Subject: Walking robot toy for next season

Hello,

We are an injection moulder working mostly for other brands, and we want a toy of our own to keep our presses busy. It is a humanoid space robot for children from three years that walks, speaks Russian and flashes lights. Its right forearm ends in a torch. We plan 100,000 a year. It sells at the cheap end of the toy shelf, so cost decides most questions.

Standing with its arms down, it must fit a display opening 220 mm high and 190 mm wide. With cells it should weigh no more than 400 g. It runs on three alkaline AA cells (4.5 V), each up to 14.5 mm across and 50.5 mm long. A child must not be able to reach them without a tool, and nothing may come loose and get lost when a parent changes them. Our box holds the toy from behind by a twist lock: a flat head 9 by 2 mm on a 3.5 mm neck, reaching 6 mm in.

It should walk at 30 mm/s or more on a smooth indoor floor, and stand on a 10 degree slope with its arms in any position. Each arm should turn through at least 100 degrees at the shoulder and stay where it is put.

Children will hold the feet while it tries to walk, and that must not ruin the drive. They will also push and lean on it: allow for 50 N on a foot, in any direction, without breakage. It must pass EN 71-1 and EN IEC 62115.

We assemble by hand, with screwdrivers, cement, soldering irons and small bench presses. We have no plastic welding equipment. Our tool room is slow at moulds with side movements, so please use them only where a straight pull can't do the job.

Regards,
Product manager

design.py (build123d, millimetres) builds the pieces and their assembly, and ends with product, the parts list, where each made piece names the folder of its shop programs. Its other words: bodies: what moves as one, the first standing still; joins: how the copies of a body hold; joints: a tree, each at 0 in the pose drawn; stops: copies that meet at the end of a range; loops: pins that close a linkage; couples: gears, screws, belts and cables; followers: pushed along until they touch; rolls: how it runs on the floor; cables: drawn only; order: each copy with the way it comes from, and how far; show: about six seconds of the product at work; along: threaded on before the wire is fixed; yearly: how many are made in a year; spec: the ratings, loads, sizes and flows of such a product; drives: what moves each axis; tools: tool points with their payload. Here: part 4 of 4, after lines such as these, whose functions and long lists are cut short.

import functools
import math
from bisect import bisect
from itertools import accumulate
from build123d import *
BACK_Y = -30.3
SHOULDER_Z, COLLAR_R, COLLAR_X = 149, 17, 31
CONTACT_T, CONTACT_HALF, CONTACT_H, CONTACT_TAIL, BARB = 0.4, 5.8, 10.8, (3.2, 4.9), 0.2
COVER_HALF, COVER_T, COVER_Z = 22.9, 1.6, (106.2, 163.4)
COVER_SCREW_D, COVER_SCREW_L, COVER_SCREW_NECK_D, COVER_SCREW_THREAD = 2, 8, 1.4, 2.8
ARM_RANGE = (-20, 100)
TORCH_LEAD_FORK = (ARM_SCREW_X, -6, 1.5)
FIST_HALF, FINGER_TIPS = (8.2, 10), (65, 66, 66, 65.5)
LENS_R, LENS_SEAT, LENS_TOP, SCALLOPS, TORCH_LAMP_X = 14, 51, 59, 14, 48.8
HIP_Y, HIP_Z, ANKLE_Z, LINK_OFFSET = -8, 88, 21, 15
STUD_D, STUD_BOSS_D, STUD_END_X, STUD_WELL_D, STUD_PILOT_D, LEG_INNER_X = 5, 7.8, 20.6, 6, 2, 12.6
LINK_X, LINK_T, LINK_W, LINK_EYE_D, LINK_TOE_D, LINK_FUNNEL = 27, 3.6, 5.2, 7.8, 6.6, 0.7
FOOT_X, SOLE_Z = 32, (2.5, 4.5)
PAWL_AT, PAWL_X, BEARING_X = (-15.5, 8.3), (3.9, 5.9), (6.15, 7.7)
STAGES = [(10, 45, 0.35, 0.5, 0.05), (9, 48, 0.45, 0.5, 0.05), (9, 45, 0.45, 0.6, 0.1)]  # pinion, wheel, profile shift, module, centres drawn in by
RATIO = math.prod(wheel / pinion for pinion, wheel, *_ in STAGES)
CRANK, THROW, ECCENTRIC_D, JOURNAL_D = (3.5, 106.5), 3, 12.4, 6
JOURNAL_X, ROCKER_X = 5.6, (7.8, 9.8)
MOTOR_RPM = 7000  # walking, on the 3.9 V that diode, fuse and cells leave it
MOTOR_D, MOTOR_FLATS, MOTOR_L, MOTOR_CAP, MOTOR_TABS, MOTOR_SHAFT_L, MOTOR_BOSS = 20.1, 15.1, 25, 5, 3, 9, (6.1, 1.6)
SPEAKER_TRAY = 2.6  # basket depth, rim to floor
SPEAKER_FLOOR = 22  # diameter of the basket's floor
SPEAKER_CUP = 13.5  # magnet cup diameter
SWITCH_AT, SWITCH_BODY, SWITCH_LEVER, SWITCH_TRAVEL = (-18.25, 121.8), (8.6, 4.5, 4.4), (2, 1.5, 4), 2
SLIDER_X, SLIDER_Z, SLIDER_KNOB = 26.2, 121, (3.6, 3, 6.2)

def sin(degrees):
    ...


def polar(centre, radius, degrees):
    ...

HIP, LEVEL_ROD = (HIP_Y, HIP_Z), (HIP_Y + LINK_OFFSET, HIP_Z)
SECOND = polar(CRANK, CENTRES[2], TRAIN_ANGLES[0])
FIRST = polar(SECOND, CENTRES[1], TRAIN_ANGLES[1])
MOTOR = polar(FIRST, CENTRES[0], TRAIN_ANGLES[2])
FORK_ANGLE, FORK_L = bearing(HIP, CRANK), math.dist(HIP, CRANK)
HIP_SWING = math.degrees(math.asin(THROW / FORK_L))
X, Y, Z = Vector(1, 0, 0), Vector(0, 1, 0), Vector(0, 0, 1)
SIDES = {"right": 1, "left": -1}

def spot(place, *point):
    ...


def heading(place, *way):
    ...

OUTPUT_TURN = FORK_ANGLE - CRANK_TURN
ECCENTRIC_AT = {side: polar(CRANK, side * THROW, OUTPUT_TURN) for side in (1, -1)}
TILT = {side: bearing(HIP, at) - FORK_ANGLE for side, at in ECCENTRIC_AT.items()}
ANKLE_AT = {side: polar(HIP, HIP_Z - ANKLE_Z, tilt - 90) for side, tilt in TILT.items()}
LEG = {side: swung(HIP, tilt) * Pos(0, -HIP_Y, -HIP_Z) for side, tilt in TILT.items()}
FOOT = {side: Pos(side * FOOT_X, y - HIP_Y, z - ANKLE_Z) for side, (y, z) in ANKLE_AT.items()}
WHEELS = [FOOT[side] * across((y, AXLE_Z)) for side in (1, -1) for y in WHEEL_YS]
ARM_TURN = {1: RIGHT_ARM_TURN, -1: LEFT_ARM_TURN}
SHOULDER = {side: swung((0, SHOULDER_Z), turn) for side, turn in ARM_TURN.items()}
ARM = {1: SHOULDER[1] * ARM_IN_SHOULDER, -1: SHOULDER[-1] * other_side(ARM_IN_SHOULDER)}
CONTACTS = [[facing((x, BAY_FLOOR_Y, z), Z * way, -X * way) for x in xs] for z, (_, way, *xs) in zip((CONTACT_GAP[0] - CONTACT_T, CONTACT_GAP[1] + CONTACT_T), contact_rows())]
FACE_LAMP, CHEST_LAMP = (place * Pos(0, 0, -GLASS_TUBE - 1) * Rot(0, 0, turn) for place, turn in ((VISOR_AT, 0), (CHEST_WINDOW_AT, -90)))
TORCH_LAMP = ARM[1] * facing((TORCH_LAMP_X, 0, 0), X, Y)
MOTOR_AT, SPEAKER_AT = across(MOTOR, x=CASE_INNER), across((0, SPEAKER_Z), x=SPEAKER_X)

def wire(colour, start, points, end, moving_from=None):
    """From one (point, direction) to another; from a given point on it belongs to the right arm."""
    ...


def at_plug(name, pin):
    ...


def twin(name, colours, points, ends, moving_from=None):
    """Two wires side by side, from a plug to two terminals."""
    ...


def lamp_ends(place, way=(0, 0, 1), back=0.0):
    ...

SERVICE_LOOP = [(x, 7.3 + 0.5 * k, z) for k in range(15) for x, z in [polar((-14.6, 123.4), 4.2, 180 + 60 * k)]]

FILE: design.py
ROUTES = {
    "plus": [(-18.9, 12.2, 128.2), (-22.6, 13.8, 133.7), (-25.8, 3.4, 133), (-25.4, -2.5, 132.6), (-21.7, -8.1, 130.4), (-18.2, -10.6, 126), (-17, -11.4, 122), (-15.2, -11.3, 114)],
    "minus": [(-18, 13.3, 128.2), (-22.8, 14, 134.7), (-24.9, 2.3, 133.2), (-24.3, -2.9, 132.6), (-21.9, -8.5, 133.8), (-18.8, -11.8, 138.5), (-17, -11.4, 146), (-15, -9.3, 153.2), (-10.8, -6.5, 158.5), (-4.9, -3.7, 161.2), (5.7, -1.5, 161.4), (12.1, -4.5, 160.9)],
    "motor plus": [(-22.2, 9, 134.3), (-21.5, 12.3, 138.2), (-20.2, 13.3, 143.4)],
    "motor minus": [(-21.1, 5.8, 135.2), (-21.6, 6.3, 138), (-21.3, 5.2, 141), (-20.1, 1.2, 144.9)],
    "chest lamp": [(-17.4, 5.8, 127.1), *SERVICE_LOOP, (-10.9, 15.4, 122.1), (-12.2, 17, 126), (-13.7, 17.7, 132.9), (-10.4, 21.4, 138.6), (-6, 22.6, 141.8)],
    "speaker": [(-15.4, 11.4, 135.6), (-12.2, 17.9, 137.2), (-6.9, 20.7, 137.2), (3.2, 20.7, 137.1), (9.9, 20.4, 134.3), (12.6, 17.7, 126.6), (10.1, 11.8, 120.8), (9.7, 4.4, 119.5)],
    "face lamp": [(-19.5, 8.8, 137.7), (-17.4, 15.3, 139.6), (-14.2, 20.1, 143.5), (-9.6, 22.1, 149.9), (-5, 19.9, 156.2), (-2.1, 14.9, 159.8), (-0.2, 5, 161), (0.3, -1, 164.6), (0.3, -3.3, 171.7), (0.1, 0.3, 177.6)],
    "torch": [(-15.2, 11.4, 137.5), (-12, 18, 138.1), (-6.9, 20.7, 138.3), (2.4, 20.7, 138.5), (10.8, 19.7, 140.6), (15, 14.2, 144), (16.9, 5.8, 147.4), (22, 0, 149), (33, 0, 149), (42.7, 0.2, 147), (49.9, -0.8, 142), (54.8, -1.7, 131.2), (57.9, 0.8, 122.3),
              *(spot(ARM[1], x, TORCH_LEAD_FORK[1] * share, 0) for x, share in ((24, 0.9), (TORCH_LEAD_FORK[0], 1), (38, 0.5)))]}
# One rail: 4.5 V from three AA cells, through the polarity diode, a 0.5 A resettable fuse and the 0.5 A slide switch on the board (plug 1).
# The speech controller starts its programmed routine when the switch closes. The motor (0.15 A walking, 0.36 A with the clutch slipping, 0.6 A stalled) hangs on a 5 A transistor with a flyback diode (plug 3).
# The 8 ohm speaker (0.3 A peak) lies across a four-transistor bridge on the controller's two PWM outputs (plug 4). Its ports flash, through resistors, the chest lamp (plug 2), the face lamp (plug 5, up the neck) and the torch (plug 6, through the right shoulder's hollow stub).
# Pin 1 is plus on every plug. The cells and the motor have 1.5 mm plugs, the lamps and the speaker 1.25 mm ones, so no lamp or speaker can be put on the unlimited supply.
# Wire is 28 AWG. The cells' leads lie in forks behind the board, the speaker's and torch's in the hook on the gear case; the chest lamp's is 100 long, so that the chest can stand open while it is plugged.
CABLES = [
    wire("red", at_plug("cells", 1), ROUTES["plus"], (spot(CONTACTS[0][1], 0, 0.7 - CONTACT_TAIL[1], CONTACT_T), -Z)),
    wire("black", at_plug("cells", 2), ROUTES["minus"], (spot(CONTACTS[1][1], 0, -CONTACT_TAIL[1], CONTACT_T / 2), -Y)),
    *(wire(colour, at_plug("motor", pin), ROUTES[name], (spot(MOTOR_AT, side * MOTOR_D * 0.33, -1, -0.8 - MOTOR_L), Z))
      for colour, pin, name, side in (("orange", 1, "motor plus", 1), ("blue", 2, "motor minus", -1))),
    *twin("chest lamp", ("yellow", "black"), ROUTES["chest lamp"], lamp_ends(CHEST_LAMP, (0, -1, 0), 0.9)),
    *twin("speaker", ("white", "grey"), ROUTES["speaker"], [(spot(SPEAKER_AT, side * SPEAKER_CUP * 0.1, -(SPEAKER_FLOOR + SPEAKER_CUP) / 4, -SPEAKER_TRAY - 1.3), X) for side in (1, -1)]),
    *twin("face lamp", ("green", "black"), ROUTES["face lamp"], lamp_ends(FACE_LAMP)),
    *twin("torch", ("red", "black"), ROUTES["torch"], lamp_ends(TORCH_LAMP), moving_from=9)]


# ---------------------------------------------------------------- The product

WHITE, BLACK, RED, NATURAL = "#f4f1f1 plastic", "#231d20 plastic", "#c8101e plastic", "#e9e4d4 plastic"
MADE = {("ABS", WHITE): ["Torso rear", "Torso front", "Battery cover", "Head rear", "Head front", "Foot", "Sole", "Gear case", "Gear case lid",
                         *(f"{side} {shell}" for side in ("Right", "Left") for shell in ("shoulder rear", "shoulder front", "arm rear", "arm front", "leg outer", "leg inner"))],
        ("ABS", BLACK): ["Fist"], ("ABS", RED): ["Muzzle", "Sight", "Slider"], ("PC", "clear"): ["Torch lens"], ("PS", "clear red"): ["Visor", "Chest window"],
        ("acetal (POM)", NATURAL): ["Motor pinion", "Second gear", "Clutch ring", "Eccentric", "Pawl"], ("acetal (POM)", BLACK): ["Wheel hub"],
        ("PA6", NATURAL): ["First gear", "Output gear"], ("PA6-GF30", NATURAL): ["Levelling link"], ("zinc alloy ZP5", "steel"): ["Right rocker", "Left rocker"],
        ("TPE", "black rubber"): ["Tyre"], ("rubber", "black rubber"): ["Friction pad"],
        ("steel DC01", "nickel"): ["Bridge contact", "End contact"], ("spring steel", "nickel"): ["Cell spring"], ("spring steel", "steel"): ["Clutch spring"], ("bolt steel 23MnB4", "steel"): ["Hip rod"],
        ("free-cutting steel 11SMnPb30", "steel"): ["Crank shaft"], ("FR4", "green plastic"): ["Sound board"]}
MOTOR_NAME, SWITCH_NAME = "small brushed DC motor 130, 6 V, 12500 rpm", "slide switch SPDT, 8.6 x 4.4, 2 mm travel, lever 4, right angle"
SPEAKER_NAME = "small loudspeaker 28 x 5, 8 ohm, 0.5 W"
BOUGHT = {
    **{f"{where} screw": {"bought": "TAPPING 2.3x8"} for where in ("Torso", "Head", "Shoulder", "Arm", "Case", "Gearbox", "Board", "Calf", "Sole")},
    "Cover screw": {"bought": "captive pan head screw M2 x 8, cross recess, thread 2.8 long", "material": "steel", "finish": "zinc steel", "grams": 0.25,
                    "threads": [{"male": True, "d": COVER_SCREW_D, "pitch": 0.4, "from": [0, 0, COVER_SCREW_THREAD - COVER_SCREW_L], "to": [0, 0, -COVER_SCREW_L]}]},
    "Screw keeper": {"bought": "ISO4035 M2"}, "Cover insert": {"bought": "INSERT M2x4"}, "Crank clip": {"bought": "DIN6799 2.3"}, "Thigh screw": {"bought": "TAPPING 2.3x10"},
    "Gear shaft": {"bought": "ISO2338 2x16"}, "Axle": {"bought": "ISO2338 2x16"}, "Ankle pin": {"bought": "ISO2338 3x30"},
    "Link pin": {"bought": "knurled pin 3 x 22, knurl 4 long at one end", "material": "steel", "finish": "zinc steel", "grams": 1.2},
    "Cell": {"bought": "CELL AA", "grams": 23}, "Face lamp": {"bought": "LED 3"}, "Chest lamp": {"bought": "LED 3"}, "Torch lamp": {"bought": "LED 5"},
    "Motor": {"bought": MOTOR_NAME, "material": "steel", "finish": "zinc steel", "grams": 16.6},
    "Motor shaft": {"bought": MOTOR_NAME, "material": "steel", "finish": "steel", "grams": 0.3},
    "Speaker basket": {"bought": SPEAKER_NAME, "material": "zinc steel", "finish": "zinc steel", "grams": 5.2},
    "Speaker cone": {"bought": SPEAKER_NAME, "material": "paper or polyester film", "finish": "black", "grams": 0.16, "flexible": True},
    "Speaker gasket": {"bought": SPEAKER_NAME, "material": "grey board", "finish": "grey", "grams": 0.08},
    "Speaker terminals": {"bought": SPEAKER_NAME, "material": "epoxy board with solder pads", "finish": "green", "grams": 0.03},
    "Switch": {"bought": SWITCH_NAME, "material": "steel", "finish": "nickel", "grams": 0.37},
    "Switch lever": {"bought": SWITCH_NAME, "material": "acetal (POM)", "finish": BLACK, "grams": 0.04},
    "Socket": {"bought": "pin header socket, 2-way, 1.25 mm pitch, 1 A", "material": "PA6", "finish": NATURAL, "grams": 0.06},
    "Plug": {"bought": "crimp plug, 2-way, 1.25 mm pitch, 1 A", "material": "PA6", "finish": NATURAL, "grams": 0.05},
    "Power socket": {"bought": "pin header socket JST B2B-ZR, 2-way, 1.5 mm pitch, 1 A", "material": "PA6", "finish": NATURAL, "grams": 0.08},
    "Power plug": {"bought": "crimp plug JST ZHR-2, 2-way, 1.5 mm pitch, 1 A", "material": "PA6", "finish": NATURAL, "grams": 0.06}}


def copies(name, *numbers):
    return [f"{name}-{k}" for k in numbers]


def hinge(name, on, at, x=0, moves=None, **more):
    return {"name": name, "type": "hinge", "on": on, "moves": moves or name, "at": [x, *at], "axis": [1, 0, 0], **more}


def put(names, way=None, travel=30, **more):
    return {"put": [names] if isinstance(names, str) else names, **({"from": list(way), "travel": travel} if way else {}), **more}


SOCKET_COPIES, PLUG_COPIES = ([*copies(f"Power {kind.lower()}", 1, 2), *copies(kind, 2, 3, 4, 1)] for kind in ("Socket", "Plug"))  # in the order of plugging
CLIP_WAY = [0, *polar((0, 0), -1, OUTPUT_TURN)]
bodies = {"torso": ["Torso rear-1"], "switch": ["Switch lever-1", "Slider-1"], "rotor": ["Motor shaft-1", "Motor pinion-1"], "first gear": ["First gear-1"], "second gear": ["Second gear-1"],
          "crank": ["Crank shaft-1", "Output gear-1", "Clutch ring-1", "Clutch spring-1", *copies("Eccentric", 1, 2), *copies("Crank clip", 1, 2)]}  # under overload the output gear slips on its shaft
joins = [["Motor pinion-1", "Motor shaft-1", "press"], *([f"Gear shaft-{k}", "Gear case-1", "press"] for k in (1, 2)),
         ["Cover insert-1", "Torso rear-1", "press"],  # knurled and melted in
         ["Screw keeper-1", "Battery cover-1", "press"],
         ["Visor-1", "Head front-1", "glue"], ["Chest window-1", "Torso front-1", "glue"], ["Torch lens-1", "Muzzle-1", "glue"], ["Sight-1", "Right arm front-1", "glue"],
         ["Face lamp-1", "Visor-1", "glue"], ["Chest lamp-1", "Chest window-1", "glue"], ["Torch lamp-1", "Torch lens-1", "glue"], ["Speaker gasket-1", "Torso rear-1", "glue"],
         *([f"{name}-{k}", "Torso rear-1", how] for name, how in (("Bridge contact", "press"), ("End contact", "press"), ("Friction pad", "glue")) for k in (1, 2)),
         ["Cell spring-1", "Bridge contact-2", "solder"], ["Cell spring-2", "Bridge contact-1", "solder"], ["Cell spring-3", "End contact-2", "solder"],
         ["Switch-1", "Sound board-1", "solder"], *([name, "Sound board-1", "solder"] for name in SOCKET_COPIES),
         *([*pair, "press"] for pair in zip(PLUG_COPIES, SOCKET_COPIES))]  # the plugs have a friction lock and pull out
joints = [hinge("crank", "torso", CRANK), hinge("second gear", "torso", SECOND), hinge("first gear", "torso", FIRST), hinge("rotor", "torso", MOTOR),
          {"name": "switch", "type": "slide", "on": "torso", "moves": "switch", "at": [-SLIDER_X, 0, SLIDER_Z], "axis": [0, 0, 1], "range": [0, SWITCH_TRAVEL], "holds_by": ["Switch-1", "Switch lever-1"]}]
loops, stops, followers, wheels, limb_steps = [], [], [], [], []
for k, (name, side) in enumerate(SIDES.items(), 1):
    Name, out, x, arm_front, dome_front = name.title(), X * side, side * FOOT_X, heading(ARM[side], 0, 0, 1), heading(SHOULDER[side], 0, 1, 0)
    arm_rear, dome_rear = -Vector(arm_front), -Vector(dome_front)
    hand = ["Muzzle-1", "Torch lens-1", "Torch lamp-1", "Sight-1"] if side > 0 else ["Fist-1"]
    bodies |= {f"{name} arm": [*(f"{Name} {shell}-1" for shell in ("shoulder rear", "shoulder front", "arm rear", "arm front")), f"Shoulder screw-{k}", f"Arm screw-{k}", *hand],
               f"{name} leg": [f"{Name} rocker-1", f"{Name} leg outer-1", f"{Name} leg inner-1", f"Thigh screw-{k}", f"Calf screw-{k}", f"Ankle pin-{k}"],
               f"{name} link": [f"Levelling link-{k}"], f"{name} pawl": [f"Pawl-{k}"],
               f"{name} foot": [f"Foot-{k}", f"Sole-{k}", f"Link pin-{k}", *copies("Sole screw", 2 * k - 1, 2 * k)]}
    reach, stride = [end - ARM_TURN[side] for end in ARM_RANGE], [end - TILT[side] for end in (-HIP_SWING, HIP_SWING)]
    joints += [hinge(f"{name} shoulder", "torso", (0, SHOULDER_Z), side * COLLAR_X, f"{name} arm", range=reach, holds_by=[f"Friction pad-{k}", f"{Name} shoulder rear-1"]),
               hinge(f"{name} hip", "torso", HIP, side * LEG_INNER_X, f"{name} leg", range=stride),
               hinge(f"{name} ankle", f"{name} leg", ANKLE_AT[side], x, f"{name} foot", range=[-end for end in stride[::-1]]),
               hinge(f"{name} link", "torso", LEVEL_ROD, side * LINK_X, range=stride), hinge(f"{name} pawl", f"{name} foot", spot(FOOT[side], 0, *PAWL_AT)[1:], x + PAWL_X[0], range=[-8, 1])]
    stops += [{"joint": f"{name} shoulder", "at": end, "between": [f"{Name} shoulder front-1", "Torso rear-1"]} for end in reach]
    loops += [{"between": [f"{name} leg", "crank"], "type": "slot", "at": [side * ROCKER_X[1], *ECCENTRIC_AT[side]], "axis": [1, 0, 0], "along": [0, *polar((0, 0), 1, FORK_ANGLE + TILT[side])]},
              {"between": [f"{name} link", f"{name} foot"], "at": spot(FOOT[side], 0, LEVEL_ROD[0], ANKLE_Z), "axis": [1, 0, 0]}]
    followers.append({"joint": f"{name} pawl", "between": [f"Pawl-{k}", f"Wheel hub-{2 * k - 1}"], "toward": 1})
    joins.append([f"Link pin-{k}", f"Foot-{k}", "press"])
    for n, end in enumerate(("rear", "front"), 2 * k - 1):
        wheel = f"{name} {end} wheel"
        bodies[wheel] = [f"Wheel hub-{n}", f"Tyre-{n}", f"Axle-{n}"]
        joints.append(hinge(wheel, f"{name} foot", spot(WHEELS[n - 1], 0, 0, 0)[1:], x))
        joins += [[f"Axle-{n}", f"Wheel hub-{n}", "press"], [f"Tyre-{n}", f"Wheel hub-{n}", "press"]]
        wheels.append([wheel, f"Tyre-{n}"])
        limb_steps.append({"group": wheel, "steps": [put(f"Wheel hub-{n}"), put(f"Tyre-{n}", -X, 12), put(f"Axle-{n}", X, 18)]})
    limb_steps += [
        {"group": f"{name} foot", "steps": [put(f"Sole-{k}"), put(f"@{name} rear wheel", Z), put(f"@{name} front wheel", Z), put(f"Pawl-{k}", Z), put(f"Foot-{k}", Z),
                                            put(copies("Sole screw", 2 * k - 1, 2 * k), -Z, 14), put(f"Levelling link-{k}", heading(LEG[side], 0, 0, 1), 16), put(f"Link pin-{k}", out, 32)]},
        {"group": f"{name} leg", "steps": [put(f"{Name} leg inner-1"), put(f"Ankle pin-{k}", out), put(f"@{name} foot", out, 40), put(f"{Name} leg outer-1", out), put(f"Calf screw-{k}", -out, 22)]},
        {"group": f"{name} forearm", "steps": [put(f"{Name} arm rear-1"), put("@torch" if side > 0 else "Fist-1", arm_front), put(f"{Name} arm front-1", arm_front), put(f"Arm screw-{k}", arm_rear, 25),
                                               *([put("Sight-1", arm_front, 12)] if side > 0 else [])]},
        {"group": f"{name} arm", "steps": [put(f"@{name} forearm"), put(f"{Name} shoulder rear-1", dome_rear), put(f"{Name} shoulder front-1", dome_front), put(f"Shoulder screw-{k}", dome_rear, 25)]}]

product = {
    "name": "Toy walking robot with a torch arm",
    "yearly": 100000,
    "pieces": {**{name: {"folder": name.lower().replace(" ", "_"), "material": material, "finish": finish} for (material, finish), names in MADE.items() for name in names}, **BOUGHT},
    "bodies": bodies, "joins": joins, "joints": joints, "stops": stops, "loops": loops, "followers": followers,
    "couples": [{"follows": follower, "drive": driver, "ratio": -wheel / pinion, "between": between} for (pinion, wheel, *_), follower, driver, between in zip(
        STAGES[::-1], ("second gear", "first gear", "rotor"), ("crank", "second gear", "first gear"),
        (["Second gear-1", "Output gear-1"], ["First gear-1", "Second gear-1"], ["Motor pinion-1", "First gear-1"]))],
    "drives": [{"joint": "crank", "by": ["Motor-1", "Motor shaft-1"], "rated": 0.04, "peak": 0.08, "speed": 6 * MOTOR_RPM / RATIO}],
    "rolls": {"along": [0, 1, 0], "wheels": wheels},
    "tools": [{"on": "Torch lens-1", "at": spot(ARM[1], LENS_TOP, 0, 0), "payload_kg": 0}, {"on": "Fist-1", "at": spot(ARM[-1], max(FINGER_TIPS), 0, 0), "payload_kg": 0}],
    "cables": CABLES,
    "order": [
        {"group": "motor", "steps": [put(["Motor-1", "Motor shaft-1"]), put("Motor pinion-1", X, 10)]},
        {"group": "crank", "steps": [put("Crank shaft-1"), put("Eccentric-2", -X, 8), put("Crank clip-2", CLIP_WAY, 8)]},
        {"group": "gearbox", "steps": [put("Gear case-1"), put(copies("Gear shaft", 1, 2), X, 14), put(copies("Hip rod", 1, 2), X, 35), put("@crank", -X), put("Clutch spring-1", X, 18), put("Output gear-1", X, 16), put("Clutch ring-1", X, 14),
                                       put("Second gear-1", X, 14), put("@motor", X), put("First gear-1", X, 14), put("Gear case lid-1", X, 32), put(copies("Case screw", 1, 2, 3), -X, 16),
                                       put("Eccentric-1", X, 10), put("Crank clip-1", CLIP_WAY, 8), put("Right rocker-1", X), put("Left rocker-1", -X)]},
        {"group": "torch", "steps": [put("Torch lens-1"), put("Torch lamp-1", heading(ARM[1], -1, 0, 0), 14), put("Muzzle-1", heading(ARM[1], -1, 0, 0), 14)]},
        *limb_steps,
        {"group": "head", "steps": [put("Head front-1"), put("Visor-1", -Y), put("Face lamp-1", -Y), put("Head rear-1", -Y), put("Head screw-1", -Y, 22)]},
        {"group": "chest", "steps": [put("Torso front-1"), put("Chest window-1", -Y, 40), put("Chest lamp-1", -Y, 40)]},
        {"group": "board", "steps": [put("Sound board-1"), put(["Switch-1", "Switch lever-1"], Y, 8), put(SOCKET_COPIES, Y, 8), put("Slider-1", -X, 8)]},
        {"group": "lower contact", "steps": [put("Bridge contact-1"), put("Cell spring-2", Z, 6)]},
        {"group": "upper contact", "steps": [put("Bridge contact-2"), put("Cell spring-1", -Z, 6)]},
        {"group": "minus contact", "steps": [put("End contact-2"), put("Cell spring-3", -Z, 6)]},
        put("Torso rear-1"), put("End contact-1", -Y), put("@lower contact", -Y), put("@upper contact", -Y), put("@minus contact", -Y), put("Cover insert-1", -Y, 12), put(copies("Friction pad", 1, 2), Y, 15),
        put("@gearbox", Y, 40), put(copies("Gearbox screw", 1, 2), Y, 35), put("@board", Y), put("Board screw-1", Y), put([f"Speaker {part}-1" for part in ("basket", "cone", "gasket", "terminals")], Y),
        put("@right leg", X, 22), put("@left leg", -X, 22), put("Thigh screw-1", X, 22), put("Thigh screw-2", -X, 22), put("@head", Y), put("@right arm", Y), put("@left arm", Y),
        *(put(name, Y, 25) for name in PLUG_COPIES), put("@chest", Y), put(copies("Torso screw", 1, 2, 3, 4), -Y, 35),
        *(put(f"Cell-{k}", -Y, 20) for k in (1, 2, 3)),
        {"group": "cover", "steps": [put("Battery cover-1"), put("Screw keeper-1", Y, 5)]},
        put("@cover", turn={"at": [0, BACK_Y, COVER_Z[1]], "axis": [1, 0, 0], "angle": -4}, path=[[0, 0, -1], [0, -20, 0]]), put("Cover screw-1", -Y, 12)],
    "show": [{"move": {"switch": SWITCH_TRAVEL}, "seconds": 0.4}, {"light": True, "seconds": 0.3}, {"move": {"right shoulder": 65, "left shoulder": 10}, "seconds": 0.9},
             {"move": {"crank": 1440, "roll": 8 * 2 * (HIP_Z - ANKLE_Z) * sin(HIP_SWING)}, "seconds": 4 * 60 * RATIO / MOTOR_RPM, "steady": True}, {"move": {"right shoulder": 0, "left shoulder": 60}, "seconds": 0.9}],
    "spec": {"size": [160, None, 200], "grams": 374, "volts": 4.5,
             "work": [{"drive": "crank", "by": "motor", "out": f"{name} hip", "travel": 2 * HIP_SWING, "newtons": 80, "rated": 40} for name in SIDES]},
}
